We sell play and exercise goods for dogs, and owners keep asking for a machine that throws a ball while they are busy.
We want an automatic dog ball launcher: the dog drops a ball in at the top, and the machine throws it out at the front.

1. Balls: small tennis balls, felt on rubber, 48 to 50 mm, about 25 g, often wet from the dog.
2. The opening for the ball is at least 130 mm across in every direction. No ball may stay lying in it.
3. Three distances, chosen by the owner: 3, 6 and 9 m.
4. The ball leaves 3 to 8 seconds after it is dropped in.
5. No throw starts while a person or animal moves within 1.5 m of the front, over a 90 degree sector.
6. At most 300 x 300 mm on the floor, 260 mm high and 1.5 kg.
7. It is carried in one hand and survives being snatched up with 40 N. Its top edge carries a dog's forepaws, 150 N.
8. Cordless, with 5 hours of play on a charge at an average draw of 5 W. It recharges within 5 hours from a USB Type-C phone charger, 5 V and 2 A, and does not throw meanwhile.
9. For living rooms and dry gardens. Saliva, grass and grit must not stop it or collect inside.
10. The battery can be changed with an ordinary screwdriver.
11. 50,000 a year, at a works cost of no more than 24 euros, packing excluded.
12. The maker is a general consumer-goods firm. It has presses, plastics machines, machining, welding, painting and an assembly line. Castings, extrusions, turned parts, rubber, wire goods, electronics, motors and cells come from regular suppliers.

The designer's answer:

### What nine metres asks

At 25 degrees, from an outlet about 0.18 m up, a ball leaving at 6, 9 and 11.5 m/s flies 3.2, 6.7 and 10.7 m without air drag. Drag takes most of the excess. The long throw needs ½ × 0.025 × 11.5² = 1.65 J.

| Question | Option | Result |
|---|---|---|
| Thrower | Spring hammer | 1.65 J over a 40 mm stroke peaks at 83 N. Each distance needs its own draw length and release. Rejected |
| | One wheel against a fixed wall | The ball rolls at half the rim speed, so 23 m/s is needed: 7,840 rpm at 28 mm radius. The chosen motor gives 7,600 on an empty pack. Rejected |
| | Two opposed wheels | 5,800 rpm is enough, and distance is only a speed setting. Chosen |
| Wheel position | Above and below the ball | The upper wheel would reach about 228 mm high, into the bowl. Rejected |
| | Left and right | The housings take 170 mm of width, which the body has. Chosen |
| Feed | Solenoid pusher | Needs about 36 mm of stroke, and leaves the way to the wheels open at rest. Rejected |
| | Three-armed rotor | Pushes one ball per third of a turn and bars the way when parked. Chosen |
| Cells in series | Two | 6.4 V when empty gives 5,070 rpm, too slow. Rejected |
| | Three | 9.6 V when empty gives 7,600 rpm. Chosen |

### Gripping a felt ball

The wheel axes stand 100 mm apart and the tyre waists are 56 mm across. That leaves 44 mm for a 49 mm ball, a squeeze of 5 mm and about 55 N. The wheels touch the ball over about 32 mm of travel. With a grip of 0.8 and a mean force of two thirds of the peak, they can give it 2 × 0.8 × 37 N × 0.032 m = 1.9 J, against the 1.65 J needed. The margin is thin, and a wet ball will use it up.

The tread is hollow to a radius of 25.3 mm, close to the ball's 24.5 mm, and has 36 shallow grooves.

Each wheel has an inertia of about 25 kg mm². Half the ball's momentum costs it 0.144 N s × 0.028 m / (25 × 10⁻⁶ kg m²) = 161 rad/s, or 27% of its speed. The rim then still runs at 12.5 m/s. The stored energy makes the throw, so the motors can be small.

### Motors, bearings and the cost limit

The 24 euros rule out brushless motors with encoders. Two stock brushed 385 motors drive the wheels directly, and pulse width, corrected for battery voltage, sets the speed. Bracket, cover, core and tyre are the same on both sides, so each needs only one tool.

| Axis | Needs | Has |
|---|---|---|
| Launch wheel | 607 rad/s within a few seconds | 35 mN m at the 3.3 A limit, less as it speeds up: about 0.6 s at 11.1 V, without friction |
| Feed rotor | 0.10 N to push the ball up the slope | 0.06 N m at 40.5 mm: 1.5 N |

The squeeze would bend an overhung 2.3 mm shaft with 55 N × 14.3 mm, which is about 660 MPa. So the wheel core has a stub on its far end, in a 685 ball bearing. Bearing and motor then share the load, about 26 and 29 N. A silicone sleeve holds the bearing.

The rotor turns at 28 rpm on an N20 gear motor. A three-lobed cam works a microswitch that tells the controller where to park it. If the switch does not answer in time, the rotor backs off and tries again.

### A bowl that is also a handle

The bowl opens to about 173 x 144 mm and leads to a 55 mm throat. The handle slot lies in its rear slope and is about 24 mm long down the slope. A 48 mm ball rolls out of such a slot only above asin(12/24) = 30 degrees, or about 32 with the slot's edge rounded by 1 mm, so the bowl is banked to about 34 degrees there. A cup closes the slot from below and drains into the drop shaft.

The drop shaft and barrel are one duct, split lengthwise into two halves. The rotor's pocket is open below and continues as a chimney through the base, so grit falls out on the floor. The wheel housings drain into the barrel, and the base has eight drain holes.

The launcher stands on six feet. With only the four near the corners, paws on the side of the rim would press about 11 mm outside them, and the launcher would rock until the edge of its base touched the floor. So one more foot lies under each side and reaches out about 4 mm farther than the rim.

### Materials at 50,000 a year

This volume pays for moulds, and moulded bosses with tapping screws save inserts and nuts.

| Pieces | Material | Process | Reason, or what it asks of the shape |
|---|---|---|---|
| Base, shells, funnel, handle cup, outlet ring, control strip, button | ABS | Injection moulding | Walls near 2 mm, draft, slides only for side openings |
| Channel halves, motor brackets, wheel covers, battery clamp | ABS | Injection moulding | Thin walls with ribs |
| Feed rotor, parking cam | Acetal | Injection moulding | Slides on ABS and under a roller without grease |
| Wheel cores | PA6 | Injection moulding | Withstands the heat of the tyre's melt |
| Tyres | TPU | Injected over the core | Slots in the web, through which the tyre closes |
| Bearing sleeves | Silicone | Compression moulding | Three lugs against turning |
| Pads, battery cushion | Foam | Die cutting | Flat |
| Four boards | FR4 | Etched, reflowed | Screw bosses or a groove |

Motors, bearings, switches, cells, sensors, lens, feet, ties and screws are bought. Boards and silicone sleeves come from the regular suppliers; the rest suits the maker's plastics machines and presses.

### Power, sensing and wires

Three 2.5 Ah cells hold 11.1 × 2.5 = 27.8 Wh. Cells of 2.2 Ah in the same size would hold 24.4 Wh, which lasts only 4.9 h at 5 W. The charger gives them 12.6 V and 0.6 A, which is 7.6 W of the inlet's 10 W. An infrared beam reports a ball. A passive infrared sensor above the outlet blocks a start, and then the drivers short the wheel motors to brake them. The power switch under the base cuts all three drives.

Every lead stays on the base and the launching unit. None goes to the housing, and none crosses a moving joint.

### Assembly and service

1. Fit the switch, boards, battery, clamp and control strip to the base.
2. Close the duct round the rotor, then add the cam, its switch and the two wheel units.
3. Screw this unit to the base with four screws, plug in the leads and tie them.
4. Join the shells, funnel and handle cup into one housing, and lower it straight down. The outlet ring meets the barrel on an upright joint, so it passes.
5. Drive four screws from below and stick on the feet.

For a new battery, the four base screws free the housing, and two more free the clamp. The pack's rear end is then tilted up, and the pack slides out to the rear, past the launching unit, which stays in place.

### Check against the brief

| Need | Verdict |
|---|---|
| Balls of 48 to 50 mm | Met for passage: narrowest bore 53.8 mm. Wet, soft or 48 mm balls fall short of 9 m, as shown below |
| Opening 130 mm, no ball left lying | Met for size, 144 mm at the narrowest. Rolling over the slot to be tested, with only about 2 degrees in hand |
| 3, 6 and 9 m | To be tested with dry balls. Missed at 9 m with wet, soft or 48 mm balls: about 7.5 m estimated. The wheels must stand closer together, by an amount to be found with such balls; that loads their shafts and bearings more |
| 3 to 8 s | To be tested: spin-up and feed take under 2 s, and the controller adds the delay |
| No start with someone in front | To be tested. The lens covers 110 degrees |
| Size | Met: 247 x 272 x 234 mm |
| 1.5 kg | To be weighed: estimated at 1.2 to 1.35 kg |
| Carried in one hand | To be tried: the slot, about 66 x 20 mm, takes three fingers at most |
| 40 N lift, 150 N on the edge | To be tested |
| 5 h at 5 W | To be tested: 27.8 / 5 = 5.6 h, less what the cells still hold at 9.6 V |
| Recharge in 5 h | To be tested: 2.5 / 0.6 = 4.2 h, plus the tapering end |
| No throw while charging | To be tested: the charger signals the controller |
| Dirt and saliva | To be tested. It is not sealed against rain |
| Battery change | Met: six screws and one plug. Four of the screws lie about 93 mm deep, so the screwdriver needs a 100 mm shank |
| 24 euros | Not costed: parts, mould shares and assembly must be added up before release. Stock brushed motors, no encoders and shared left and right parts serve it |

Weak spots, all still open:

- The sensor sees movement, not a dog that stands still. A distance sensor beside it must bar the throw while anyone stands in the ball's path within 1.5 m; it needs a window in the shell, a share of the 24 euros and a test on dark fur in sunlight, which shortens its reach.
- There is no separate emergency stop, the power switch lies underneath, and fingers can reach the spinning tyres about 50 mm inside the outlet. The front button must also stop the wheels, and so must the distance sensor when a hand comes near.
- The outlet cuts the front wall right under the forepaws. Stress and sag there under 150 N must be worked out before the moulds are cut; if they are too high, the upper shell needs ribs beside the outlet.
- The handle lies behind the middle, so the launcher hangs nose down. The buyer has yet to say whether that will do; if not, it needs a folding handle over the middle, since the throat leaves the slot only about 10 mm to move forward.

The distance sensor and the closer wheels are not yet in the model that follows, and there is no release without them.

design.py (build123d, millimetres) builds the pieces and their assembly, and ends with product, the parts list, where each made piece names the folder of its shop programs. Its other words: bodies: what moves as one, the first standing still; joins: how the copies of a body hold; joints: a tree, each at 0 in the pose drawn; flexible: thin and springy; followers: pushed along until they touch; cables: drawn only; order: each copy with the way it comes from, and how far; show: about six seconds of the product at work; comes_out: pulls right out; beside: lies by the product; prop: only held or worked on; in_place: wound, tied or threaded where it sits; yearly: how many are made in a year; spec: the ratings, loads, sizes and flows of such a product; drives: what moves each axis; tools: tool points with their payload. Part 1 of 2:

FILE: design.py
"""Automatic dog ball launcher: a feed rotor pushes the ball between two spinning wheels, which throw it."""

from functools import cache
from math import acos, atan, atan2, cos, degrees, hypot, prod, radians, sin, tan

from build123d import *


# Moulding
WALL = 2  # shells
LOWER_WALL = 2.3  # the melt's way is longest in the lower shell
THIN = 1.8  # inner housings
RIB = 1.2
DRAFT = 1  # degrees
RIB_DRAFT = 0.6  # degrees
BOSS, PILOT, CLEAR = 6.2, 2.3, 3.3  # for 2.9 mm tapping screws
SMALL_BOSS, SMALL_PILOT, SMALL_CLEAR = 4.8, 1.7, 2.5  # for 2.2 mm tapping screws
GRIP = 7  # a tapping screw's length in its boss
WELL = 7  # room for a screw head and its driver

# Skin: height, front, rear, half width, and how square the front is (2 is an ellipse)
SKIN = [(0, 137, 135, 124, 3.8), (80, 134, 128, 119, 2.5), (160, 116, 111, 109, 2), (240, 75, 86, 96, 2)]
REAR_FULLNESS = 2.2
STATIONS = [120 + 7.5 * k for k in range(48)]  # degrees round the body
SEAM = [(-128, 110), (-64, 149), (0, 174), (104, 189)]  # y and height of the joint between the shells
EDGE_Z, ARCH_RISE, ARCH_HALF = 14, 21, 85  # lower edge of the white shell, and its arch at the front
RIM_Z, RIM_WIDE, LEDGE_Z = 233, 10, 227  # inner edge of the rolled rim, and the ledge for the funnel
RIM_ROLL = [(0, -4), (0.5, -1.2), (2, 0.6), (5, 1.3), (8, 0.9), (RIM_WIDE, 0)]  # inset, height over RIM_Z
LIP_HIGH, LIP_PLAY = 3, 0.2
SKIRT_INSET = RIM_WIDE + 0.45  # leaves the funnel 0.3 a side in the rim
FLOOR_Z = 2.5  # underside of the base
FLOOR_TOP = FLOOR_Z + WALL
BASE_TUCK = [(0.3, 0), (0.8, -4), (2.4, -8), (5.5, -10.6), (10, FLOOR_Z - EDGE_Z)]  # inset, height over the edge

# Ball path
BALL_D = 49
LAUNCH = 25  # degrees above the floor
THROAT_Y, THROAT_R, THROAT_Z = -5, 27.5, 178
KNEE_Z, KNEE_RISE = 204, 6  # the bowl runs in to this height, and that much higher in front of the handle
BANK, BANK_FROM, BANK_TO = 0.45, 0.34, 0.8  # the share of its rise that the bowl makes across the handle slot, and where: 34 degrees, so that no ball seats in the slot
BARREL_R = 27
FOOT = Vector(0, THROAT_Y, 130)  # the drop shaft meets the barrel
AIM = Vector(0, -cos(radians(LAUNCH)), sin(radians(LAUNCH)))
BARREL = Plane(FOOT, x_dir=(1, 0, 0), z_dir=AIM)  # x across, y square to the path, z along it
RING_R, RING_PROUD, RING_TUBE_R, OUTLET_R = 38, 1.6, 29, 30.2
RING_END_Y, MUZZLE_Y = -89.2, -88.5  # ring and barrel meet on an upright joint, so that the housing lifts straight off with its ring
PADS_AT, PAD_WIDE = 104, 7  # pads that centre the ring in the shell
SOCKET_TOP = 186  # upper end of the channel
DOME_UP, DOME_SEAT, DOME_D, DOME_HOLE = 49, 113, 14, 10.8  # sensor lens, from the barrel's axis and along it
DOME_KEY_AT, DOME_KEY_W, DOME_KEY_DEEP = (6.2, -4.7), 6, 1  # a lug under each snap leg keeps the lens from turning: from the hole's axis, and behind the seat

# Handle
SLOT_Y, SLOT_W, SLOT_L, SLOT_R, SLOT_BLEND = 54, 66, 20, 6, 1
COLLAR_Z, COLLAR_SLOPE = 215, 30  # lower edge of the slot's collar
CUP_Y, CUP_W, CUP_L, CUP_FLOOR, CUP_SEAT = 57, 74, 35, 194, 215
CUP_TOP = [(40, 209), (45.5, CUP_SEAT), (56, CUP_SEAT), (66, 220), (80, 220)]  # y and height
SPOUT_Y, SPOUT_D, SPOUT_Z = 47, 5, 183  # the cup drains into a gutter on the channel
GUTTER_HALF, GUTTER_MOUTH, GUTTER_SLOPE, GUTTER_DEEP = 6.5, 16, 38, 9  # the gutter leads into the drop shaft
CUP_SCREWS = [(-43, 50.5), (43, 50.5)]

# Control strip
STRIP_Z, STRIP_W, STRIP_H, STRIP_R, STRIP_DEEP = 63, 21, 55.4, 8, 2
BUTTON_PLAY, BUTTON_BACK = 0.3, 0.5  # between flange and strip, and from the switch to the flange
BUTTON_V, BUTTON_D = -9.5, 7.4  # places on the strip count upward from its middle
LIGHTS_V, LIGHT_D = (3, 9.5, 16), 2.2
STRIP_SCREWS_V = (-19.5, 21.5)
CONTROL_DEEP = 9  # face of the control board
STRIP_PLAY, STRIP_BACK, STRIP_SIDE, STRIP_STEP = 0.25, 4.8, 1.4, -24  # in the shell's notch; depth, wall and lower end of the strip's sides
WING_V, WING_L, WING_T = -4, 36, 1.6  # wings behind the shell
STAND_X, STAND_TOP, STAND_T = 14.7, 76, 2.4  # the two uprights on the base that carry the strip

# Launch wheels
PINCH, WHEEL_X = 50, 50  # along the barrel and across it
WAIST_R, TYRE_EDGE_R, TYRE_W, TEETH, TOOTH_DEEP, GROOVE_W = 28, 31.3, 25, 36, 1.5, 4.2
CORE_R, CORE_RIM, LINING, LOCKS = 23.5, 2, 1.5, 12  # the tyre wraps the core's rim and closes through slots in its web
DAM_R, DAM_TOP = 11.5, -9.5  # the dam round the motor's bush and screws reaches up into the wheel
POD_DRAIN = (8, 5)  # from the housing's low corner into the barrel
SHAFT_D, SHAFT_FLAT, SHAFT_L, SHAFT_PRESS = 2.3, 1.8, 12, 0.06  # size 385 motor with a D-cut shaft
MOTOR_D, MOTOR_BOSS_D, MOTOR_SCREW_X, MOTOR_SEAT_T = 27.7, 10, 8, 1.5  # size 385 motor
BEARING_BORE, BEARING_D, BEARING_W, BEARING_Z = 5, 11, 5, 15.5  # ball bearing 685
BEARING_PRESS, BEARING_FLOAT = 0.05, 0.5  # on the core's stub, and lengthwise in the sleeve
SLEEVE_D, SLEEVE_TOP, SLEEVE_LUGS, SLEEVE_PRESS = 15, 22, 3, 0.3
POD_R, POD_HALF, POD_FACE = 33.3, 14.5, 31  # inside of the wheel housing, and its face on the channel
POD_OUT = POD_HALF + THIN
POD_SCREWS = [(-11, -38.4), (-11, 38.4)]
POD_EAR, SPIGOT_H = 2, 1
LUG_UP, LUG_T, COVER_LUG_Y, BRACKET_LUG_Y = 22.5, 2.4, 15.5, 25

# Feed rotor
ROTOR_AT = BARREL.from_local_coords((0, -37.5, -14))
ARMS, ROTOR_R, ROTOR_HALF, ARM_W, KNOB_R, ARM_FILLET = 3, 45, 4, 7, 4.5, 24
HEEL = 5  # behind each knob: the heel of the parked front arm bars the ball's way to the wheels
PARK = -73  # degrees from upright to the arm behind the ball
CAM_TURN = -PARK  # on the rotor: parked, one lobe points straight down
POCKET_R, POCKET_HALF = 47, 5
CHUTE_SLOPES = (74, 60)  # the pocket is open below, so that dirt falls out: its front and rear wall
CHIMNEY_Y, CHIMNEY_SIZE = -14.5, (11.4, 50)  # takes the dirt on through the base
GEAR_SEAT_X, GEAR_SEAT_T, GEAR_SCREW = 8.8, 1.6, 4.5  # N20 gear motor
JOURNAL_D, JOURNAL_END, STUB_D, STUB_FLAT, STUB_L = 6, 19, 5.2, 2.1, 4.5  # the journal ends in a D stub for the cam
CAM_X, CAM_W, CAM_R, CAM_LIFT, LOBE_R = 22.5, 6, 15, 3, 6  # the parking cam runs dry, outside the left half
PAD_X, PAD_W, PAD_L, PAD_T, SHELF_DOWN = 9.3, 8, 20, 2, 28.5
BEAM_AT, BEAM_SEAT_X = BARREL.from_local_coords((0, 0, -2)), 33

# Channel plate, in y and z
SOLE_Z = 26
PLATE = [(-58, SOLE_Z), (30, SOLE_Z), (48, 72), (48, 176), (40, 178), (23, 173), (-33, 173), (-33, 183), (-47, 197), (-81.2, 209), (-85.2, 210.5), (-90, 201),
         (-90, 120), (-64, 104), (-64, 56)]
CHANNEL_SCREWS = [(-52, 193), (41, 157), (-66, 118), (42, 118), (-58, 60), (29, 44)]
CHANNEL_PINS = [(-81, 124), (33, 138)]
CHANNEL_PAD = 2.5
LEG_X, LEGS_Y, LEG_Z, GUSSET_H = 20, (-48, 18), 14, 56
SENSOR_UP, SENSOR_AT = 47.5, 103.9  # middle of the sensor board's back

# Columns of the housing: x, y and the height of the shelf that ties each to the lower shell
SIDE_TOWER, REAR_TOWER, REAR_POST, FRONT_POST = (77, 6, 176.5), (57, 48, 187), (71, 60, 187), (47, -103, 120)
SHELF_W, TOWER_TOP, POST_Z, SEAT_T = 18, 206, 100, 2

# On the base
FEET, FOOT_D = [(-88, -92), (88, -92), (-62, 88), (62, 88), (-96, 16), (96, 16)], 14  # the last two reach out past the rim, so that paws on its side don't rock the launcher
DRAINS, DRAIN_D = [(13, -15), (29, -15), (34, -56), (36, 28)], 4  # one in each bay of the floor, on both sides
CELL_D, PACK_L, PACK_Y = 19, 70, 66  # three 18650 cells and their protection board in a sleeve, 70 x 56 x 19
PACK_W, SIDE_PLAY, END_PLAY, CRADLE_T = 56, 0.4, 0.8, 1.4
CLAMP_X, CLAMP_W, CLAMP_H, CUSHION_T = 35, 16, 7, 1.4
CUSHION_SIZE = (52, 14)
CLAMP_Z = FLOOR_TOP + CELL_D + CUSHION_T
ROCKER_AT = (-64, 4, 10)
BOARD_T = 1.6
MAIN_AT, MAIN_SIZE, MAIN_HOLES = (68, 4, 11), (64, 88), [(x, y) for x in (-28, 28) for y in (-40, 40)]
MAIN_PEG, *MAIN_SCREWS = MAIN_HOLES  # a peg takes the corner that no driver reaches under the wheel housing
CHARGE_AT, CHARGE_HOLES = (0, 116.5, 20), [(-12, 8.5), (12, 8.5)]
CHARGE_OUTLINE = [(-28, -13), (28, -13), (28, 8), (17, 13), (-17, 13), (-28, 8)]
PORT_Z, PORT_SIZE = CHARGE_AT[2] + BOARD_T + 1.6, (13.4, 7.6)  # passes a USB Type-C plug's 12.35 x 6.5 body
SOCKETS = {"battery": (-16, 36), "switch": (1, 36), "charger": (16, 37), "left": (-16, -36), "right": (1, -36), "feed": (16, -37),
           "control": (26, -22), "park": (26, -6), "beam": (26, 8), "sensor": (26, 23)}  # on the main board
CHARGE_SOCKET, CONTROL_SOCKET, SENSOR_SOCKET = (20, -8.5), (8.3, 7), (8.6, 0)
TIE_Z, TIE_BUNDLE_R = 60, 1.6  # cable ties on two posts
POST_R = WELL / 2 + 1.5 + (POST_Z + 3.3 - TIE_Z) * tan(radians(DRAFT))
CONTROL_SIZE, SENSOR_SIZE = (24, 51), (26, 15)

# Microswitch that parks the rotor
PARK_HX = -8.6  # lever's hinge along x
PARK_HY = 7.6  # lever's hinge above the mounting holes
PARK_REACH = 16  # lever's length from its hinge
PARK_LIFT = 12.5  # lever's slope at rest
PARK_WIDE = 3.6  # lever width
PARK_ROLLER = 4.8  # roller diameter
PARK_RISE = 3.4  # roller's axis above the lever
PARK_L = 19.8  # case length
PARK_H = 10.2  # case height
PARK_T = 6.4  # case thickness
PARK_BELOW = 2.9  # mounting holes above the case's foot
PARK_PITCH = 9.5  # between the mounting holes
PARK_HOLE = 2.35  # mounting hole
PARK_PX = -2.5  # plunger from the middle, along x
PARK_PD = 2  # plunger diameter
PARK_TX = [-8, 0.8, 8]  # terminals along x
PARK_TERM_W = 3.2  # terminal width
PARK_TERM_L = 6.4  # terminal length
PARK_TERM_T = 0.5  # terminal thickness
PARK_EYE = 1.6  # hole in the terminal, 0 for none
LEVER_PRESSED = 3.3  # lever's slope under a lobe: the roller's top stands at 14.3, where the switch is free at 16.8, trips at 14.8 and stops at 14.0
ROLLER_AT = Vector(PARK_HX, PARK_HY) + Vector(PARK_REACH, PARK_RISE).rotate(Axis.Z, LEVER_PRESSED)
SWITCH_AT = (ROTOR_AT.Y - ROLLER_AT.X, ROTOR_AT.Z - CAM_R - PARK_ROLLER / 2 - ROLLER_AT.Y)  # between its holes, in y and z

# Power switch under the base
POWER_L = 21  # rim length, in front of the panel
POWER_W = 15  # rim width
POWER_RIM = 2  # rim thickness
POWER_CUT_L = 19.2  # cut-out length
POWER_CUT_W = 13  # cut-out width
POWER_PANEL_MIN = 0.8  # thinnest panel
POWER_PANEL_MAX = 2.5  # thickest panel
POWER_DEPTH = 12.5  # body depth behind the panel's front, without the tabs
POWER_TILT = 10  # tilt of the rocker to either side
POWER_TAB_W = 4.8  # width of the push-on tabs
POWER_TAB_L = 7.5  # length of the tabs
POWER_TABS = [[0, 0], [7, 0]]  # tabs' places, x and y

# Balls on the floor
BALLS = [(137, -111, 20), (153, -13, 130), (151, -63, 250), (210, -36, 70), (196, -90, 190), (196, -146, 310), (246, -96, 100)]  # x, y, turn
BALL_REST = BARREL.from_local_coords((0, -2.45, -1.6))  # the ball that is ready to be thrown

UP, DOWN = (Align.CENTER, Align.CENTER, Align.MIN), (Align.CENTER, Align.CENTER, Align.MAX)


# ---------------------------------------------------------------- the skin

def through(rows, at, column=1):
    """The smooth curve through a table's rows."""
    return sum(r[column] * prod((at - o[0]) / (r[0] - o[0]) for o in rows if o is not r) for r in rows)


def eased(t):
    """From 0 to 1, level at both ends."""
    t = min(max(t, 0), 1)
    return t * t * (3 - 2 * t)


def skin_radius(angle, z):
    c, s = cos(radians(angle)), sin(radians(angle))
    long, n = (through(SKIN, z, 1), through(SKIN, z, 4)) if s < 0 else (through(SKIN, z, 2), REAR_FULLNESS)
    return (abs(c / through(SKIN, z, 3)) ** n + abs(s / long) ** n) ** (-1 / n)


def skin_point(angle, z):
    r = skin_radius(angle, z)
    return Vector(r * cos(radians(angle)), r * sin(radians(angle)), z)


def edge_z(p):
    return EDGE_Z + ARCH_RISE * (p.Y < 0) * cos(radians(90) * min(abs(p.X) / ARCH_HALF, 1) ** 1.8) ** 2


def seam_z(p):
    return through(SEAM, p.Y)


def ring(level, inset=0, rise=0, lift=0):
    """Points round the body: on the skin at level + rise, set in by a wall of that thickness, then lifted straight up."""
    points = []
    for angle in STATIONS:
        z = EDGE_Z
        for _ in range(12):
            z = level(skin_point(angle, z)) if callable(level) else level
        z += rise
        normal = (skin_point(angle + 0.1, z) - skin_point(angle - 0.1, z)).cross(skin_point(angle, z + 1) - skin_point(angle, z - 1)).normalized()
        level_part = Vector(normal.X, normal.Y, 0)
        points.append(skin_point(angle, z) - level_part * (inset / level_part.length ** 2) + Vector(0, 0, lift))
    return points


def wall(low, high, inset=0, low_rise=0, high_rise=0, steps=6):
    """Rings up the skin from one level to another."""
    height = lambda level, p: level(p) if callable(level) else level
    return [ring(lambda p: height(low, p) * (1 - k / steps) + height(high, p) * k / steps, inset, low_rise + (high_rise - low_rise) * k / steps) for k in range(steps + 1)]


def scaled(points, factor, z=None):
    return [Vector(p.X * factor, p.Y * factor, p.Z if z is None else z) for p in points]


def lofted(*bands, closed=False, start=0):
    """A solid lofted smoothly through each list of rings, and straight from one list to the next; its ends are flat, or it closes on itself."""
    curves = [[Wire([Edge.make_spline(r[start:] + r[:start], periodic=True, parameters=list(range(len(r) + 1)))]) for r in band] for band in bands]
    steps = [[a[-1], b[0]] for a, b in zip(curves, curves[1:] + curves[:closed]) if (a[-1] @ 0 - b[0] @ 0).length > 1e-6]
    faces = [f for band in curves if len(band) > 2 for f in Shell.make_loft(band).faces()]
    faces += [Face.make_surface_from_curves(band[0].edge(), band[1].edge()) for band in curves + steps if len(band) == 2]
    solid = Solid(Shell(faces if closed else faces + [Face(curves[0][0]), Face(curves[-1][-1])]))
    return solid if solid.volume > 0 else Solid(solid.wrapped.Complemented())


def on_skin(x, up):
    """How far along the barrel a line beside its axis leaves the skin."""
    along = 110
    for _ in range(20):
        p = BARREL.from_local_coords((x, up, along))
        along += 0.8 * (skin_radius(degrees(atan2(p.Y, p.X)), p.Z) - hypot(p.X, p.Y))
    return along


# ---------------------------------------------------------------- drafted features

def post(d, z0, z1, draft=DRAFT):
    """A round boss or hole, d across at z0, that narrows toward z1."""
    on, long = Plane((0, 0, z0), x_dir=(-1, 0, 0), z_dir=(0, 0, z1 - z0)), abs(z1 - z0)
    return Solid.make_cone(d / 2, d / 2 - long * tan(radians(draft)), long, on) if draft else Solid.make_cylinder(d / 2, long, on)


def pilot(mouth, end, d=PILOT):
    """The hole for a tapping screw, drafted, and of its nominal size where the thread grips."""
    return post(d + GRIP * d / PILOT * tan(radians(RIB_DRAFT)) / 2, mouth, end, RIB_DRAFT)


def slab(w, h, z0, z1, r=0, draft=DRAFT):
    """A block or pocket, w by h at z0 with corners of radius r, that narrows toward z1."""
    less = abs(z1 - z0) * tan(radians(draft))
    with BuildPart() as block:
        for z, inset in ((z0, 0), (z1, less)):
            with BuildSketch(Plane.XY.offset(z)):
                RectangleRounded(w - 2 * inset, h - 2 * inset, r - inset) if r else Rectangle(w - 2 * inset, h - 2 * inset)
        loft(ruled=True)
    return block.part


def rib(a, b, z, high_a, high_b=None, t=RIB):
    """A rib from a to b with its root at z; a negative height hangs."""
    way = (Vector(*b[:2]) - Vector(*a[:2])).normalized()
    side, ends = Vector(-way.Y, way.X), []
    for at, high in ((a, high_a), (b, high_a if high_b is None else high_b)):
        root, tip = Vector(*at[:2], z), t / 2 - abs(high) * tan(radians(RIB_DRAFT))
        ends.append(Wire.make_polygon([root - side * t / 2, root + side * t / 2, root + side * tip + Vector(0, 0, high), root - side * tip + Vector(0, 0, high)]))
    return Solid.make_loft(ends, ruled=True)


def both_sides(*places):
    return [(side * p[0], p[1]) for p in places for side in (-1, 1)]


def polar(r, angle):
    return r * cos(radians(angle)), r * sin(radians(angle))


STRIP_LEAN = atan((skin_radius(-90, STRIP_Z - 1) - skin_radius(-90, STRIP_Z + 1)) / 2)
STRIP = Plane(skin_point(-90, STRIP_Z), x_dir=(1, 0, 0), z_dir=(0, -cos(STRIP_LEAN), sin(STRIP_LEAN)))
DOME_BORE = Plane(BARREL.from_local_coords((0, DOME_UP, DOME_SEAT - WALL / 2)), x_dir=(1, 0, 0), z_dir=(0, -1, 0))
COLLAR = Plane((0, SLOT_Y, COLLAR_Z), z_dir=(0, -sin(radians(COLLAR_SLOPE)), cos(radians(COLLAR_SLOPE))))
PORT = Plane((0, 0, PORT_Z), x_dir=(-1, 0, 0), z_dir=(0, 1, 0))
TOWERS, POSTS = both_sides(SIDE_TOWER, REAR_TOWER), both_sides(FRONT_POST, REAR_POST)
LEGS = [(side * LEG_X, y) for side in (-1, 1) for y in LEGS_Y]


# ---------------------------------------------------------------- upper shell, funnel and handle

def dome_keys():
    """Two lugs in the hole for the lens, which hold its snap legs at the sides, where their barbs catch."""
    with BuildPart() as keys:
        with Locations(DOME_BORE):
            with Locations(*both_sides(DOME_KEY_AT)):
                add(slab(DOME_KEY_W, DOME_KEY_W, -8, 4, draft=3))
        split(bisect_by=BARREL.offset(DOME_SEAT - DOME_KEY_DEEP), keep=Keep.BOTTOM)
    return keys.part


def outlet_holes():
    """The outlet and the hole for the lens, both cored level from the front."""
    with BuildPart() as holes:
        mouth = [BARREL.from_local_coords(p) for p in ring_circle(OUTLET_R, -WALL / 2)]
        middle = sum(p.Z for p in mouth) / len(mouth)
        add(lofted([[Vector(p.X * grow, y, middle + (p.Z - middle) * grow) for p in mouth] for y, grow in ((-88, 0.99), (-170, 1.05))]))
        with Locations(DOME_BORE):
            add(post(DOME_HOLE - 0.2, -7, 85, -DRAFT))
        add(dome_keys(), mode=Mode.SUBTRACT)
    return holes.part


@cache
def make_upper_shell():
    roll_z = RIM_Z + RIM_ROLL[0][1]
    outside = wall(seam_z, roll_z)
    roll = [ring(RIM_Z + z, inset) for inset, z in RIM_ROLL]
    rim = lambda inset, z: ring(RIM_Z, inset, lift=z - RIM_Z)
    ledge = [[rim(RIM_WIDE + 0.15, LEDGE_Z)], [rim(RIM_WIDE + 2.6, LEDGE_Z)], [rim(RIM_WIDE + 2.5, LEDGE_Z - THIN)], [rim(RIM_WIDE - 1.5, LEDGE_Z - THIN)]]
    under_roll = [rim(RIM_WIDE - 1.75, RIM_Z - 1.4), ring(RIM_Z - 0.7, 5.2), ring(RIM_Z - 1.2, 3.2), ring(RIM_Z - 2.4, 2.3), ring(roll_z, WALL)]
    with BuildPart() as shell:
        add(lofted(outside, roll, *ledge, under_roll, wall(seam_z, roll_z, WALL)[::-1], closed=True))
        with Locations(BARREL):  # seat of the sensor lens
            with Locations((0, DOME_UP)):
                add(post(DOME_D + 0.6, DOME_SEAT - WALL, DOME_SEAT, 3))
                add(post(DOME_D + 0.6, DOME_SEAT, DOME_SEAT + 4, -3), mode=Mode.SUBTRACT)
        add(outlet_holes(), mode=Mode.SUBTRACT)
    return shell.part


def bowl(under=0):
    """Rings of the funnel from its throat to its edge, that far under its face: throat, flare and bowl."""
    columns = []
    for edge in ring(RIM_Z, SKIRT_INSET + 0.05):
        way = Vector(edge.X, edge.Y - THROAT_Y)
        rear = max(way.normalized().Y, 0) ** 4
        run, low = way.length - THROAT_R - 0.6, KNEE_Z + KNEE_RISE * rear
        plain, banked = lambda t: t * (0.9 + 0.1 * t), lambda t: (1 - BANK) * t + BANK * eased((t - BANK_FROM) / (BANK_TO - BANK_FROM))
        dish = lambda u: Vector(0.6 + u, low + (RIM_Z - low) * (plain(u / run) * (1 - rear) + banked(u / run) * rear))
        start, knee, end = Vector(0.4, low - 13), dish(0), dish(11)
        flare = lambda t: start * (1 - t) ** 2 + knee * 2 * t * (1 - t) + end * t * t
        last = run - 1.6 * under
        line = [(Vector(0, THROAT_Z), Vector(0, 1))]
        line += [(flare(k / 4), flare(k / 4 + 0.01) - flare(k / 4 - 0.01)) for k in range(5)]
        line += [(dish(u := 11 + (last - 11) * k / 7), dish(u + 0.1) - dish(u - 0.1)) for k in range(1, 8)]
        section = [p + Vector(t.Y, -t.X).normalized() * under for p, t in line]
        columns.append([Vector(0, THROAT_Y, p.Y) + way.normalized() * (THROAT_R + p.X) for p in section])
    rings = [list(r) for r in zip(*columns)]
    return [rings[:2], rings[1:6], rings[5:]]


@cache
def under_bowl():
    """All that lies below the middle of the funnel's wall."""
    bands = bowl(WALL / 2)
    edge = ring(RIM_Z, SKIRT_INSET + 0.7, lift=LEDGE_Z - RIM_Z + 0.3)
    rim = bands[0][0]
    mouth = [Vector(p.X * 0.9, THROAT_Y + (p.Y - THROAT_Y) * 0.9, THROAT_Z + 0.3) for p in rim]
    return lofted([mouth], [scaled(rim, 1, THROAT_Z + 0.3), bands[0][1]], *bands[1:], [edge], [scaled(edge, 2.6)], [scaled(edge, 2.6, 140)], start=2)


def handle_slot(grow=0):
    with BuildPart() as slot:
        with Locations((0, SLOT_Y)):
            add(slab(SLOT_W + 1.6 + 2 * grow, SLOT_L + 1.6 + 2 * grow, 240, 199, SLOT_R + 0.8 + grow, 3))
    return slot.part


@cache
def make_funnel():
    skirt = [[ring(RIM_Z, inset, lift=LEDGE_Z - RIM_Z)] for inset in (SKIRT_INSET, SKIRT_INSET + 1.4)]
    with BuildPart() as below:
        add(handle_slot(THIN))  # collar round the handle slot
        split(bisect_by=COLLAR)
        for places, z in ((TOWERS, TOWER_TOP), (CUP_SCREWS, CUP_SEAT)):  # screw bosses
            with Locations(*places):
                add(post(BOSS - 0.6, z, RIM_Z, -RIB_DRAFT))
                add(pilot(z, RIM_Z), mode=Mode.SUBTRACT)
        add(under_bowl(), mode=Mode.INTERSECT)
    with BuildPart() as funnel:
        add(lofted(*bowl(), *skirt, *[band[::-1] for band in bowl(WALL)[::-1]], closed=True))
        add(below.part)
        add(handle_slot(), mode=Mode.SUBTRACT)
        fillet(min(funnel.faces().sort_by_distance((0, SLOT_Y + SLOT_L / 2 + 6, RIM_Z))[0].wires(), key=lambda w: w.length).edges(), SLOT_BLEND)
    return funnel.part


def cup_room():
    with BuildPart() as room:
        with Locations((0, CUP_Y)):
            add(slab(CUP_W + 1, CUP_L + 1, 224, CUP_FLOOR, SLOT_R + 2, 1.5))
        fillet(room.edges().group_by(Axis.Z)[0], 3)
        with Locations((0, SPOUT_Y)):
            add(post(SPOUT_D + 0.4, CUP_FLOOR, SPOUT_Z))
    return room.part


def above_cup(lower=0):
    with BuildPart() as above:
        with BuildSketch(Plane.YZ):
            Polygon((0, CUP_TOP[0][1] - lower), *[(y, z - lower) for y, z in CUP_TOP], (110, CUP_TOP[-1][1] - lower), (110, 260), (0, 260), align=None)
        extrude(amount=90, both=True)
    return above.part


@cache
def make_handle_cup():
    with BuildPart() as cup:
        with Locations((0, CUP_Y)):
            add(slab(CUP_W + 1 + 2 * THIN, CUP_L + 1 + 2 * THIN, 224, CUP_FLOOR - THIN, SLOT_R + 2 + THIN, 1.5))
        fillet(cup.edges().group_by(Axis.Z)[0], 3 + THIN)
        with Locations((0, CUP_SCREWS[0][1])):  # ears
            add(slab(2 * CUP_SCREWS[1][0] + 9, 9, CUP_SEAT, CUP_SEAT - SEAT_T, 4))
        with Locations((0, SPOUT_Y)):  # spout
            add(post(SPOUT_D + 3.2, CUP_FLOOR - 1, SPOUT_Z))
        add(cup_room(), mode=Mode.SUBTRACT)
        add(above_cup(), mode=Mode.SUBTRACT)
        with Locations(*CUP_SCREWS):
            add(post(CLEAR, CUP_SEAT - SEAT_T, CUP_SEAT, 0), mode=Mode.SUBTRACT)
    return cup.part


def ring_circle(r, proud=0, y=None):
    """A circle round the barrel, in the barrel's frame: laid on the skin, or on the upright plane at y."""
    along = lambda x, up: on_skin(x, up) + proud if y is None else (y - FOOT.Y - up * BARREL.y_dir.Y) / AIM.Y
    return [Vector(*polar(r, a), along(*polar(r, a))) for a in range(45, 405, 15)]


def outlet_rings():
    """The outlet ring's circles from the bore's inner end to its edge: over the front, and over the back."""
    bore_end, rim = ring_circle(BARREL_R - 0.1, y=RING_END_Y), ring_circle(RING_R, 0.1)
    mouth = [ring_circle(BARREL_R + 0.3, RING_PROUD - 1), ring_circle(BARREL_R + 0.6, RING_PROUD - 0.3), ring_circle(BARREL_R + 1.3, RING_PROUD)]
    face = [ring_circle(r, RING_PROUD) for r in (BARREL_R + 1.3, (BARREL_R + RING_R) / 2, RING_R - 1)]
    edge = [face[-1], ring_circle(RING_R - 0.3, RING_PROUD - 0.4), rim]
    tube_end = [[ring_circle(RING_TUBE_R - 0.5, y=RING_END_Y)], [ring_circle(RING_TUBE_R, y=RING_END_Y - 0.5)]]
    back = [ring_circle(RING_TUBE_R + 0.4, 0.1), ring_circle((RING_TUBE_R + RING_R) / 2, 0.1), rim]
    return [[bore_end], mouth, face, edge], [*tube_end, back]


def outlet_pads():
    with BuildPart() as pads:
        root, tip, arc = RING_TUBE_R - 0.6, OUTLET_R - 0.2, degrees(PAD_WIDE / RING_TUBE_R)
        for angle in (0, 180):
            with BuildSketch(Plane.XZ.rotated((0, 0, angle - arc / 2))):
                Polygon((root, PADS_AT), (tip - 0.05, PADS_AT + 3), (tip, on_skin(tip, 0) + 1), (root, on_skin(tip, 0) + 1), align=None)
            revolve(revolution_arc=arc)
    return pads.part


@cache
def make_outlet_ring():
    front, back = outlet_rings()
    with BuildPart() as bezel:
        add(lofted(*front, *[band[::-1] for band in back[::-1]], closed=True))
        add(outlet_pads())
    return bezel.part


# ---------------------------------------------------------------- lower shell and controls

def lip_ring(inset, lift=0):
    return ring(seam_z, inset, LIP_HIGH, lift)


@cache
def lower_room():
    """All that lies inside the middle of the lower shell's wall and lip."""
    foot, lid = ring(edge_z, WALL / 2, 0.3), lip_ring(2.8, -0.3)
    return lofted([scaled(foot, 1.9, -40)], [scaled(foot, 1.9)], wall(edge_z, seam_z, WALL / 2, 0.3, -2), [ring(seam_z, 3, -0.5)], [lid], [scaled(lid, 0.96)], [scaled(lid, 0.8, 215)], start=2)


def shelves():
    """Each shelf's frame, with x toward the wall, and its length."""
    return [(Plane((side * x, y, z), x_dir=(side * x, y, 0), z_dir=(0, 0, 1)), 131 - hypot(x, y)) for x, y, z in (SIDE_TOWER, REAR_TOWER, FRONT_POST) for side in (-1, 1)]


def tower_bores():
    with BuildPart() as bores:
        for column in (SIDE_TOWER, REAR_TOWER):
            with Locations(*both_sides(column)):
                add(post(WELL, TOWER_TOP - SEAT_T, column[2] - 6, -DRAFT))
    return bores.part


def post_bores():
    with BuildPart() as bores:
        with Locations(*both_sides(REAR_POST)):
            add(post(WELL - 1.5, POST_Z + 12, REAR_POST[2] + 2, -DRAFT))
    return bores.part


def strip_shape(play, z0, z1, draft):
    """The strip's outline, round at the top and square where it meets the base."""
    with BuildPart() as shape:
        with Locations((0, -10)):
            add(slab(STRIP_W + 2 * play, STRIP_H + 20 + 2 * play, z0, z1, STRIP_R + play, draft))
        split(bisect_by=Plane((0, -STRIP_H / 2 - 30 * play, 0), z_dir=(0, 1, 0)))
    return shape.part


def strip_notch():
    """The notch in the shell's lower edge, which slides down over the strip."""
    with BuildPart() as notch:
        with Locations(Plane(STRIP.offset(-STRIP_DEEP).origin, x_dir=(1, 0, 0), z_dir=(0, -1, 0))):
            add(strip_shape(STRIP_PLAY, -6, 50, -DRAFT))
    return notch.part


def port_hole():
    with BuildPart() as hole:
        with Locations(PORT):
            add(slab(*PORT_SIZE, 129, 180, 3, -DRAFT))
    return hole.part


@cache
def make_lower_shell():
    lip = [[ring(seam_z, WALL + LIP_PLAY)], [lip_ring(WALL + LIP_PLAY + 0.2)], [lip_ring(3.4)], [lip_ring(3.3, -5)]]
    with BuildPart() as fittings:
        for frame, long in shelves():
            with Locations(frame):
                with Locations(((long - SHELF_W / 2) / 2, 0)):
                    add(slab(long + SHELF_W / 2, SHELF_W, 0, -WALL, SHELF_W / 2 - 0.5))
                for y in (-SHELF_W / 2 + 1, SHELF_W / 2 - 1):
                    add(rib((0, y), (long, y), -1, -3, -0.6 * long, 1.4))
        for column in (SIDE_TOWER, REAR_TOWER):  # towers that carry the funnel
            with Locations(*both_sides(column)):
                add(post(WELL + 2 * THIN, TOWER_TOP, column[2] - 1, -DRAFT))
        with Locations(*both_sides(REAR_POST)):  # posts that meet those of the base
            add(post(WELL + 1.5, POST_Z + 10, REAR_POST[2] - 1, -DRAFT))
            add(post(BOSS, POST_Z, POST_Z + 11, -DRAFT))
        with Locations(*both_sides(FRONT_POST)):
            add(post(BOSS, POST_Z, FRONT_POST[2] - 1, -DRAFT))
        add(lower_room(), mode=Mode.INTERSECT)
    with BuildPart() as shell:
        add(lofted(wall(edge_z, seam_z), *lip, wall(edge_z, seam_z, LOWER_WALL, 16, -6)[::-1], [ring(edge_z, WALL)], closed=True))
        add(fittings.part)
        add([strip_notch(), port_hole(), tower_bores(), post_bores()], mode=Mode.SUBTRACT)
        with Locations(*TOWERS):
            add(post(CLEAR, TOWER_TOP - SEAT_T, TOWER_TOP, 0), mode=Mode.SUBTRACT)
        with Locations(*POSTS):
            add(pilot(POST_Z, FRONT_POST[2]), mode=Mode.SUBTRACT)
    return shell.part


def strip_hollow():
    """The room behind the strip's face, and the step that clears the base's lip."""
    with BuildPart() as hollow:
        with Locations((0, -10)):
            add(slab(STRIP_W - 2 * STRIP_SIDE + 0.4, STRIP_H + 20 - 2 * STRIP_SIDE + 0.4, -STRIP_BACK, -STRIP_DEEP, STRIP_R - STRIP_SIDE + 0.2, 2))
        with Locations((0, STRIP_STEP - 40)):
            add(slab(120, 80, -STRIP_BACK, -STRIP_DEEP, draft=5))
    return hollow.part


@cache
def make_control_strip():
    with BuildPart() as strip:
        add(strip_shape(0.1, -STRIP_BACK, 2, 2))
        split(bisect_by=Plane((0, -STRIP_H / 2, 0), z_dir=(0, 1, 0)))
        add(STRIP.to_local_coords(lofted(wall(20, 110))), mode=Mode.INTERSECT)
        with Locations((0, WING_V)):  # wings, which lie on the base's uprights
            add(slab(2 * STAND_X + 4, WING_L, -STRIP_BACK, WING_T - STRIP_BACK, 2))
        add(strip_hollow(), mode=Mode.SUBTRACT)
        for side in (-1, 1):  # ribs that centre it between the uprights
            x = side * (STAND_X - 1.7)
            add(rib((x, WING_V - WING_L / 2 + 2), (x, WING_V - WING_L / 2 + 12), -STRIP_BACK, -2.5))
        with Locations(*[(0, v) for v in STRIP_SCREWS_V]):  # bosses for the board
            add(post(SMALL_BOSS, -STRIP_DEEP, -CONTROL_DEEP))
            add(post(SMALL_PILOT, -STRIP_DEEP, -CONTROL_DEEP, 0), mode=Mode.SUBTRACT)
        with Locations((0, BUTTON_V)):
            add(post(BUTTON_D + 0.45, -STRIP_DEEP, 1, -DRAFT), mode=Mode.SUBTRACT)
        with Locations(*[(0, v) for v in LIGHTS_V]):
            add(post(LIGHT_D, -STRIP_DEEP, 1, -DRAFT), mode=Mode.SUBTRACT)
    return strip.part


def button_hollow():
    return post(BUTTON_D - 2.2, BUTTON_BACK, 3.7, 2)


@cache
def make_button():
    with BuildPart() as button:
        add(post(BUTTON_D, 2 - BUTTON_PLAY, 5, 1.5))
        fillet(button.edges().group_by(Axis.Z)[-1], 1.2)
        add(post(BUTTON_D + 2.4, BUTTON_BACK, 2 - BUTTON_PLAY))  # flange behind the strip
        add(button_hollow(), mode=Mode.SUBTRACT)
        add(post(2.6, 3.7, 0))  # pin that presses the switch
    return button.part


# ---------------------------------------------------------------- base

def base_floor(up):
    """Rings of the floor from its edge to its flat middle, that far above its underside; the arch fades out inward."""
    edge = ring(edge_z, BASE_TUCK[-1][0], lift=BASE_TUCK[-1][1])
    fade = lambda t: (1 - t) ** 2 * (1 + 2 * t)
    return [[Vector(p.X * (1 - t / 2), p.Y * (1 - t / 2), FLOOR_Z + up + (p.Z - FLOOR_Z) * fade(t)) for p in edge] for t in (k / 6 for k in range(7))]


@cache
def base_room():
    """All that lies above the middle of the base's floor and rim."""
    rim = ring(edge_z, 2, lift=-0.3)
    return lofted(base_floor(WALL / 2)[::-1], [ring(edge_z, 5, lift=-9)], [ring(edge_z, 3, lift=-6)], [rim], [scaled(rim, 1.9)], [scaled(rim, 1.9, 150)], start=2)


def base_wells():
    """What is sunk into the base from below."""
    with BuildPart() as wells:
        with Locations(*POSTS):
            add(post(WELL, POST_Z - SEAT_T, 0, -DRAFT))
        with Locations(*LEGS):
            add(post(WELL, LEG_Z - SEAT_T, 0, -DRAFT))
        with Locations(ROCKER_AT[:2]):
            add(slab(34, 26, ROCKER_AT[2], 0, 4, -5))
        with Locations((0, CHIMNEY_Y)):
            add(slab(*CHIMNEY_SIZE, SOLE_Z - 0.5, 0, 1, -DRAFT))
    return wells.part


def stand():
    """An upright for the control strip: its front edge leans with the skin."""
    back = STRIP.offset(-STRIP_BACK).origin
    with BuildPart() as upright:
        for z, long, t in ((17, 26, STAND_T), (STAND_TOP, 3, STAND_T - 1.2)):
            with BuildSketch(Plane.XY.offset(z)):
                with Locations((0, back.Y + (z - back.Z) * tan(STRIP_LEAN))):
                    Rectangle(t, long, align=(Align.CENTER, Align.MIN))
        loft(ruled=True)
    return upright.part


@cache
def make_base():
    tuck = [ring(edge_z, inset, lift=z) for inset, z in BASE_TUCK]
    inner = [ring(edge_z, inset, lift=z) for inset, z in ((10, FLOOR_TOP - EDGE_Z), (6.5, -8.7), (4.8, -6.4), (4.2, -3.5))]
    lip = [[ring(edge_z, 4, lift=2.5)], [ring(edge_z, WALL + LIP_PLAY + 0.1, 2.5)], [ring(edge_z, WALL + LIP_PLAY)]]
    with BuildPart() as fittings:
        with Locations(*POSTS):  # posts for the housing, each with a cup that centres its boss
            add(post(WELL + 2 * 1.5, POST_Z + 2, 0, -DRAFT))
        for x, y in POSTS:
            for dx in (-18, 18):
                add(rib((x, y), (x + dx, y), FLOOR_Z, 36, 12, 1.6))
        with Locations(*LEGS):
            add(post(WELL + 2 * 1.5, LEG_Z + 2, 0, -DRAFT))
        with Locations(ROCKER_AT[:2]):
            add(slab(34 + 2 * THIN, 26 + 2 * THIN, ROCKER_AT[2] + WALL, 0, 4 + THIN, -5))
        with Locations((0, CHIMNEY_Y)):
            add(slab(CHIMNEY_SIZE[0] + 3, CHIMNEY_SIZE[1] + 3, SOLE_Z - 0.5, 0, 2.5, -DRAFT))
        with Locations((-STAND_X, 0), (STAND_X, 0)):
            add(stand())
        for side in (-1, 1):  # battery cradle and stiffening ribs
            x, y = side * (PACK_W / 2 + SIDE_PLAY + CRADLE_T / 2), PACK_Y + side * (PACK_L / 2 + END_PLAY + CRADLE_T / 2)
            add(rib((x, PACK_Y - 28), (x, PACK_Y + 28), FLOOR_Z, 13, t=CRADLE_T))
            add(rib((-22, y), (22, y), FLOOR_Z, 13, t=CRADLE_T))
            add(rib((side * LEG_X, LEGS_Y[0]), (side * LEG_X, LEGS_Y[1]), FLOOR_Z, 6))
        for y in LEGS_Y:
            add(rib((-40 if y > 0 else -108, y), (108, y), FLOOR_Z, 5.5))
        with Locations((-CLAMP_X, PACK_Y), (CLAMP_X, PACK_Y)):
            add(post(BOSS, CLAMP_Z, 0, -DRAFT))
            add(pilot(CLAMP_Z, FLOOR_TOP), mode=Mode.SUBTRACT)
        with Locations((MAIN_AT[0] + MAIN_PEG[0], MAIN_AT[1] + MAIN_PEG[1])):
            add(post(3.8, MAIN_AT[2], 0, -DRAFT))
            add(post(SMALL_CLEAR - 0.3, MAIN_AT[2], MAIN_AT[2] + 2.4, 3))
        for at, holes in ((MAIN_AT, MAIN_SCREWS), (CHARGE_AT, CHARGE_HOLES)):
            with Locations(*[(at[0] + x, at[1] + y) for x, y in holes]):
                add(post(SMALL_BOSS, at[2], 0, -DRAFT))
                add(pilot(at[2], FLOOR_TOP, SMALL_PILOT), mode=Mode.SUBTRACT)
        add(base_room(), mode=Mode.INTERSECT)
    with BuildPart() as base:
        add(lofted(base_floor(0)[::-1], tuck[::-1], *lip[::-1], inner[::-1], base_floor(WALL)))
        add(fittings.part)
        add(base_wells(), mode=Mode.SUBTRACT)
        for places, z in ((POSTS, POST_Z), (LEGS, LEG_Z)):
            with Locations(*places):
                add(post(BOSS + 0.5, z, z + 2, -12), mode=Mode.SUBTRACT)
                add(post(CLEAR, z - SEAT_T, z, 0), mode=Mode.SUBTRACT)
        with Locations(ROCKER_AT):
            Box(POWER_CUT_L + 0.2, POWER_CUT_W, WALL, align=UP, mode=Mode.SUBTRACT)
        with Locations(*FEET):  # recesses for the feet
            add(post(FOOT_D + 0.6, FLOOR_Z + 0.5, 0, -5), mode=Mode.SUBTRACT)
        with Locations(*both_sides(*DRAINS)):
            add(post(DRAIN_D, FLOOR_Z, FLOOR_TOP, 0), mode=Mode.SUBTRACT)
    return base.part


def clamp_room():
    return slab(2 * CLAMP_X + 12 - 2 * THIN, CLAMP_W - 2 * THIN, CLAMP_H, SEAT_T, 4 - THIN)


@cache
def make_battery_clamp():
    with BuildPart() as clamp:
        add(slab(2 * CLAMP_X + 12, CLAMP_W, CLAMP_H, 0, 4))
        add(clamp_room(), mode=Mode.SUBTRACT)
        with Locations((-CLAMP_X, 0), (CLAMP_X, 0)):
            add(post(CLEAR, 0, SEAT_T, 0), mode=Mode.SUBTRACT)
    return clamp.part


# ---------------------------------------------------------------- channel

ACROSS = Plane(FOOT, x_dir=-AIM, z_dir=(1, 0, 0))  # x back along the barrel, y square to it, z outward
MUZZLE = Plane((0, MUZZLE_Y, 0), z_dir=(-sin(radians(DRAFT)), cos(radians(DRAFT)), 0))
AT_ROTOR = Plane(ROTOR_AT, x_dir=-AIM, z_dir=(1, 0, 0))


def shaft_and_barrel(shaft, barrel, r):
    """The drop shaft with its round bottom and the barrel, turned from their outlines above the foot."""
    with BuildPart() as tubes:
        with BuildSketch(Plane(FOOT, x_dir=(-1, 0, 0), z_dir=(0, 1, 0))):
            with BuildLine():
                Polyline((r, 0), *[(x, z - FOOT.Z) for x, z in shaft], (0, -r))
                RadiusArc((r, 0), (0, -r), r)
            make_face()
        revolve(axis=Axis(FOOT, (0, 0, 1)))
        with BuildSketch(Plane(FOOT, x_dir=(-1, 0, 0), z_dir=BARREL.y_dir)):
            Polygon((0, 0), *barrel, align=None)
        revolve(axis=Axis(FOOT, AIM))
    return tubes.part


def pocket_shape(grow, x0, x1):
    """The rotor's pocket, grown by a wall: round above, and a chute below."""
    with BuildPart() as pocket:
        for x in (x0, x1):
            r, drop = POCKET_R + grow - (x - x0) * tan(radians(3)), ROTOR_AT.Z - SOLE_Z + 2
            walls = list(zip((-1, 1), map(radians, CHUTE_SLOPES)))
            tops = [(way * r * sin(slope), -r * cos(slope)) for way, slope in walls]
            feet = [(way * (r - drop * cos(slope)) / sin(slope), -drop) for way, slope in walls]
            with BuildSketch(Plane(ROTOR_AT + Vector(x, 0, 0), x_dir=(0, 1, 0), z_dir=(1, 0, 0))):
                with BuildLine():
                    Polyline(tops[0], *feet, tops[1])
                    ThreePointArc(tops[1], (0, r), tops[0])
                make_face()
        loft(ruled=True)
    return pocket.part


def gutter_shape(grow, x0, x1, top):
    """The gutter under the handle cup's spout, grown by a wall."""
    slope, bend = tan(radians(GUTTER_SLOPE)), SPOUT_Z - 4
    with BuildPart() as gutter:
        for x in (x0, x1):
            out = grow - (x - x0) * tan(radians(3))
            front, rear, end = SPOUT_Y - GUTTER_MOUTH / 2 - out, SPOUT_Y + GUTTER_MOUTH / 2 + out, THROAT_Y + THROAT_R - 3
            floor = lambda y, up: (y, bend + (y - SPOUT_Y - GUTTER_MOUTH / 2) * slope + up / cos(radians(GUTTER_SLOPE)))
            with BuildSketch(Plane.YZ.offset(x)):
                Polygon(floor(end, -out), floor(rear, -out), (rear, top + out - grow), (front, top + out - grow), floor(front, GUTTER_DEEP + out), floor(end, GUTTER_DEEP + out), align=None)
        loft(ruled=True)
    return gutter.part


@cache
def channel_room():
    """The hollows of a channel half that open toward the other half."""
    throat = THROAT_R + WALL + 0.6
    with BuildPart() as room:
        add(shaft_and_barrel(
            [(THROAT_R, THROAT_Z - 1.2), (throat, THROAT_Z - 0.6), (throat, SOCKET_TOP - 1), (throat + 0.8, SOCKET_TOP), (throat + 0.8, SOCKET_TOP + 2), (0, SOCKET_TOP + 5)],
            [(BARREL_R, 0), (BARREL_R, 110), (0, 112)], THROAT_R))
        add(pocket_shape(0, -1, POCKET_HALF))
        add(gutter_shape(0, -1, GUTTER_HALF, SOCKET_TOP + 2))
        with Locations(ACROSS):
            with Locations((1, 5 - SHELF_DOWN)):  # shelf for the landing pad
                add(slab(PAD_L + 2, 10, 0, PAD_X + PAD_W / 2 + 0.6))
            with Locations((-SENSOR_AT - BOARD_T / 2, SENSOR_UP)):  # groove and window for the sensor board
                add(slab(BOARD_T + 0.5, SENSOR_SIZE[1] + 0.6, -1, SENSOR_SIZE[0] / 2 + 0.2, draft=RIB_DRAFT))
                add(slab(7, SENSOR_SIZE[1] - 1.6, -1, SENSOR_SIZE[0] / 2 - 1, draft=3))
    return room.part


def rotor_seat(side):
    """Room for the gear motor's screw heads on one side, and the bush for the rotor's journal on the other."""
    with BuildPart() as seat:
        with Locations(AT_ROTOR):
            add(slab(15, 9.6, POCKET_HALF - 1, GEAR_SEAT_X - GEAR_SEAT_T, 4.5, 3) if side > 0 else post(JOURNAL_D + 0.1, POCKET_HALF, JOURNAL_END, RIB_DRAFT))
    return seat.part

@cache
def channel_half(side):
    """A half as it lies on the +x side: side 1 carries the gear motor, side -1 the journal, the parking switch, the pins and the screw bosses."""
    throat, outer = THROAT_R + WALL + 0.6 + THIN, BARREL_R + THIN
    lugs = [(-PINCH + way * y, up) for y, up in ((COVER_LUG_Y, LUG_UP), (BRACKET_LUG_Y, -LUG_UP)) for way in (-1, 1)]
    with BuildPart() as half:
        add(shaft_and_barrel(
            [(THROAT_R + THIN, THROAT_Z - 4.5), (throat, THROAT_Z - 1.5), (throat, SOCKET_TOP - 0.2), (throat - 1.2, SOCKET_TOP), (0, SOCKET_TOP)],
            [(outer, 0), (outer, 110), (0, 110)], THROAT_R + THIN))
        with BuildSketch(Plane.YZ):
            Polygon(*PLATE, align=None)
        extrude(amount=THIN)
        add(pocket_shape(THIN, 0, POCKET_HALF + THIN))
        add(gutter_shape(THIN, 0, GUTTER_HALF + THIN, SOCKET_TOP))
        with Locations(Plane.YZ):
            with Locations(*CHANNEL_SCREWS):
                add(post(BOSS + 0.8, 0, CHANNEL_PAD) if side > 0 else post(BOSS, 0, 9.5))
            with Locations((BEAM_AT.Y, BEAM_AT.Z)):
                add(post(BOSS + 0.4, THROAT_R, BEAM_SEAT_X))
            for y in LEGS_Y:  # legs
                with Locations((y, SOLE_Z)):
                    add(slab(14, 2 * 2.4, 0, LEG_X + 5))
        for y in LEGS_Y:
            for dy in (-5, 5):
                with Locations(Plane((0, y + dy, SOLE_Z + 1), x_dir=(0, 0, 1), z_dir=(1, 0, 0))):
                    add(rib((0, 0), (GUSSET_H, 0), 0, LEG_X + 4, THIN, 1.6))
        with Locations(ACROSS):
            with Locations((1, 5.5 - SHELF_DOWN)):
                add(slab(PAD_L + 2 + 2 * THIN, 11 + 2 * THIN, 0, PAD_X + PAD_W / 2 + 0.6 + THIN))
            with Locations((-SENSOR_AT - BOARD_T / 2, SENSOR_UP)):
                add(slab(BOARD_T + 3.6, SENSOR_SIZE[1] + 3.6, 0, SENSOR_SIZE[0] / 2 + THIN))
            with Locations(*lugs):
                add(post(BOSS + 0.4, 12, POD_FACE))
        with Locations(AT_ROTOR):
            add(slab(19, 13.4, POCKET_HALF, GEAR_SEAT_X, 6, 3) if side > 0 else post(JOURNAL_D + 3.4, POCKET_HALF, JOURNAL_END))
        with BuildPart():  # frame on which the wheel housing seats
            with Locations(ACROSS):
                with Locations((-PINCH, 0)):
                    add(slab(2 * (POD_R + THIN), 2 * POD_OUT, POD_FACE, 18, draft=-DRAFT))
                    add(slab(2 * POD_R + 0.8, 2 * POD_HALF + 0.8, POD_FACE, 18), mode=Mode.SUBTRACT)
        split(bisect_by=Plane.YZ)
        split(bisect_by=Plane.XY.offset(SOLE_Z))
        split(bisect_by=MUZZLE)
        add(channel_room(), mode=Mode.SUBTRACT)
        with Locations(*[(LEG_X, y) for y in LEGS_Y]):
            add(post(BOSS, LEG_Z, SOLE_Z, -DRAFT))
            add(pilot(LEG_Z, SOLE_Z), mode=Mode.SUBTRACT)
        with Locations(ACROSS):
            with Locations((-PINCH, 0)):  # window for the wheel
                add(slab(44, TYRE_W + 3, POD_FACE, 20, 2), mode=Mode.SUBTRACT)
            with Locations((POD_R + 0.4 - PINCH - POD_DRAIN[0] / 2, POD_DRAIN[1] / 2 - POD_HALF - 0.4)):  # drain from the wheel housing
                add(slab(*POD_DRAIN, POD_FACE, 18), mode=Mode.SUBTRACT)
            with Locations(*lugs):
                add(pilot(POD_FACE, POD_FACE - 10), mode=Mode.SUBTRACT)
        with Locations(Plane.YZ):
            with Locations((BEAM_AT.Y, BEAM_AT.Z)):
                add(post(3.1, BEAM_SEAT_X, THROAT_R - 1, 0), mode=Mode.SUBTRACT)
            with Locations(*CHANNEL_SCREWS):
                add(post(CLEAR, 0, 9.5, 0) if side > 0 else pilot(9.5, 0), mode=Mode.SUBTRACT)
            with Locations(*CHANNEL_PINS):
                add(post(3.4, 0, THIN, 0), mode=Mode.SUBTRACT) if side > 0 else add(post(3, 0, -THIN - 0.6, 5))
            if side < 0:
                with Locations(SWITCH_AT):  # bosses for the parking switch
                    with GridLocations(PARK_PITCH, 0, 2, 1):
                        add(post(SMALL_BOSS, CAM_X - PARK_T / 2, POCKET_HALF + THIN, -DRAFT))
                        add(pilot(CAM_X - PARK_T / 2, CAM_X - PARK_T / 2 - 9, SMALL_PILOT), mode=Mode.SUBTRACT)
        add(rotor_seat(side), mode=Mode.SUBTRACT)
        if side > 0:
            with Locations(AT_ROTOR):
                add(post(4.2, POCKET_HALF, GEAR_SEAT_X, 0), mode=Mode.SUBTRACT)
                with GridLocations(2 * GEAR_SCREW, 0, 2, 1):
                    add(post(1.8, POCKET_HALF, GEAR_SEAT_X, 0), mode=Mode.SUBTRACT)
    return half.part


def make_right_channel():
    return channel_half(1)


def make_left_channel():
    with BuildPart() as half:
        mirror(channel_half(-1), about=Plane.YZ)
    return half.part


def d_bore():
    with BuildPart() as bore:
        with BuildSketch(Plane.XY.offset(GEAR_SEAT_X - 10)):  # for the N20 shaft, 3 mm with a flat at 2.5
            Circle(1.53)
            with Locations((0, 1.03)):
                Rectangle(4, 2, align=(Align.CENTER, Align.MIN), mode=Mode.SUBTRACT)
        extrude(amount=10)
    return bore.part


def d_stub(play, root):
    """The journal's end that carries the cam: it hangs from root, and its flat faces +y."""
    with BuildPart() as stub:
        add(post(STUB_D + 2 * play, root, root - STUB_L, RIB_DRAFT))
        split(bisect_by=Plane((0, STUB_FLAT + play, root), z_dir=(0, -cos(radians(RIB_DRAFT)), sin(radians(RIB_DRAFT)))))
    return stub.part


@cache
def make_feed_rotor():
    def star(inset):
        with BuildSketch() as outline:
            with PolarLocations(0, ARMS, 90):
                Rectangle(ROTOR_R - KNOB_R, ARM_W - 2 * inset, align=(Align.MIN, Align.CENTER))
            fillet(outline.vertices().sort_by_distance((0, 0, 0))[:ARMS], ARM_FILLET + inset)
            with PolarLocations(ROTOR_R - KNOB_R, ARMS, 90):
                with Locations((0, -HEEL / 2)):
                    SlotCenterToCenter(HEEL, 2 * (KNOB_R - inset), rotation=90)
        return outline.sketch

    with BuildPart() as rotor:
        for way in (-1, 1):
            for z, inset in ((0, 0), (way * ROTOR_HALF, 0.07)):
                with BuildSketch(Plane.XY.offset(z)):
                    add(star(inset))
            loft(ruled=True)
            with BuildSketch(Plane.XY.offset(way)):
                add(star(1.7))
            extrude(amount=way * (ROTOR_HALF - 1), mode=Mode.SUBTRACT)
        add(post(7.4, 0, POCKET_HALF + 0.4))
        add(post(8.4, 0, 0.25 - POCKET_HALF))
        add(post(JOURNAL_D, 0, CAM_W / 2 - CAM_X, RIB_DRAFT))
        add(d_stub(0, CAM_W / 2 - CAM_X), rotation=(0, 0, CAM_TURN))
        chamfer(rotor.edges().group_by(Axis.Z)[0], 0.3)
        add(pilot(CAM_W / 2 - CAM_X - STUB_L, -6, SMALL_PILOT), mode=Mode.SUBTRACT)
        add(d_bore(), mode=Mode.SUBTRACT)
        add(post(3.8, POCKET_HALF + 0.4, POCKET_HALF - 0.5, 45), mode=Mode.SUBTRACT)
    return rotor.part


def cam_shape(inset, z0, z1):
    """The cam's outline, a disc with a lobe for each arm, that narrows toward z1."""
    with BuildPart() as shape:
        add(post(2 * (CAM_R - CAM_LIFT - inset), z0, z1))
        with PolarLocations(CAM_R - LOBE_R, ARMS, -90):
            add(post(2 * (LOBE_R - inset), z0, z1))
    return shape.part


def cam_room():
    with BuildPart() as room:
        add(cam_shape(1.5, CAM_W / 2, CAM_W / 2 - STUB_L))
        add(post(STUB_D + 3, CAM_W / 2, CAM_W / 2 - STUB_L, -DRAFT), mode=Mode.SUBTRACT)
        add(d_stub(0.03, CAM_W / 2))
    return room.part


@cache
def make_park_cam():
    with BuildPart() as cam:
        add(cam_shape(-0.05, CAM_W / 2, -CAM_W / 2))
        add(cam_room(), mode=Mode.SUBTRACT)
        add(post(SMALL_CLEAR, -CAM_W / 2, CAM_W / 2, 0), mode=Mode.SUBTRACT)
    return cam.part


# ---------------------------------------------------------------- launch wheels

def pod_shape(r, z1):
    """Half a wheel housing's outline, round outside and square toward the channel, narrowing from the parting to z1."""
    with BuildPart() as shape:
        for z, radius in ((0, r), (z1, r - abs(z1) * tan(radians(DRAFT)))):
            with BuildSketch(Plane.XY.offset(z)):
                with BuildLine():
                    Polyline((0, radius), (-25, radius), (-25, -radius), (0, -radius))
                    ThreePointArc((0, -radius), (radius, 0), (0, radius))
                make_face()
        loft(ruled=True)
    return shape.part


def lug_holes(way, lug_y):
    with BuildPart() as holes:
        with Locations(Plane.YZ.offset(POD_FACE - WHEEL_X)):
            with Locations((-lug_y, way * LUG_UP), (lug_y, way * LUG_UP)):
                add(post(CLEAR, -1, LUG_T + 0.5, 0))
    return holes.part


def pod_half(way, lug_y, boss_high):
    """What cover and bracket share: the cup, two lugs for the channel and two bosses for each other."""
    face = POD_FACE - WHEEL_X
    with BuildPart() as half:
        add(pod_shape(POD_R + THIN, way * POD_OUT))
        for x, y in POD_SCREWS:
            with Locations((x, y - 1 if y > 0 else y + 1)):
                add(slab(BOSS + 0.4, BOSS + 2.4, 0, way * boss_high, BOSS / 2))
        with Locations((face, -lug_y), (face, lug_y)):
            add(slab(2 * LUG_T, 8, way * LUG_UP, way * (LUG_UP + 4.2), draft=RIB_DRAFT))
            add(slab(2 * LUG_T, 8, way * LUG_UP, way * POD_HALF, draft=-RIB_DRAFT))
        add(pod_shape(POD_R, way * POD_HALF), mode=Mode.SUBTRACT)
        split(bisect_by=Plane.YZ.offset(face))
        add(lug_holes(way, lug_y), mode=Mode.SUBTRACT)
    return half.part


def sleeve_shape(grow, z0, z1):
    """The sleeve's outline with its lugs, grown by a wall."""
    with BuildPart() as shape:
        add(post(SLEEVE_D + 2 * grow, z0, z1))
        with PolarLocations(SLEEVE_D / 2, SLEEVE_LUGS):
            add(slab(3.4 + 2 * grow, 3.4 + 2 * grow, z0, z1))
    return shape.part


@cache
def make_wheel_cover():
    with BuildPart() as cover:
        add(pod_half(1, COVER_LUG_Y, POD_EAR))
        with BuildPart():  # ring ribs and spokes
            for r in (POD_R - 3, 20):
                add(post(2 * r + RIB, POD_OUT, POD_OUT + 2.4))
                add(post(2 * r - RIB, POD_OUT, POD_OUT + 2.4, -DRAFT), mode=Mode.SUBTRACT)
            for angle in range(-120, 121, 40):
                add(rib(polar(8, angle), polar(POD_R - 3, angle), POD_OUT, 2.4))
            split(bisect_by=Plane.YZ.offset(POD_FACE - WHEEL_X + LUG_T + 0.6))
        add(sleeve_shape(1.6, POD_HALF, SLEEVE_TOP + 1.6))
        add(sleeve_shape(0, POD_HALF, SLEEVE_TOP), mode=Mode.SUBTRACT)
        with Locations(*POD_SCREWS):
            add(post(5, 0, -SPIGOT_H, 10))  # spigots that set the cover to the bracket
            add(post(CLEAR - 0.1, -SPIGOT_H, POD_EAR, 0), mode=Mode.SUBTRACT)
    return cover.part
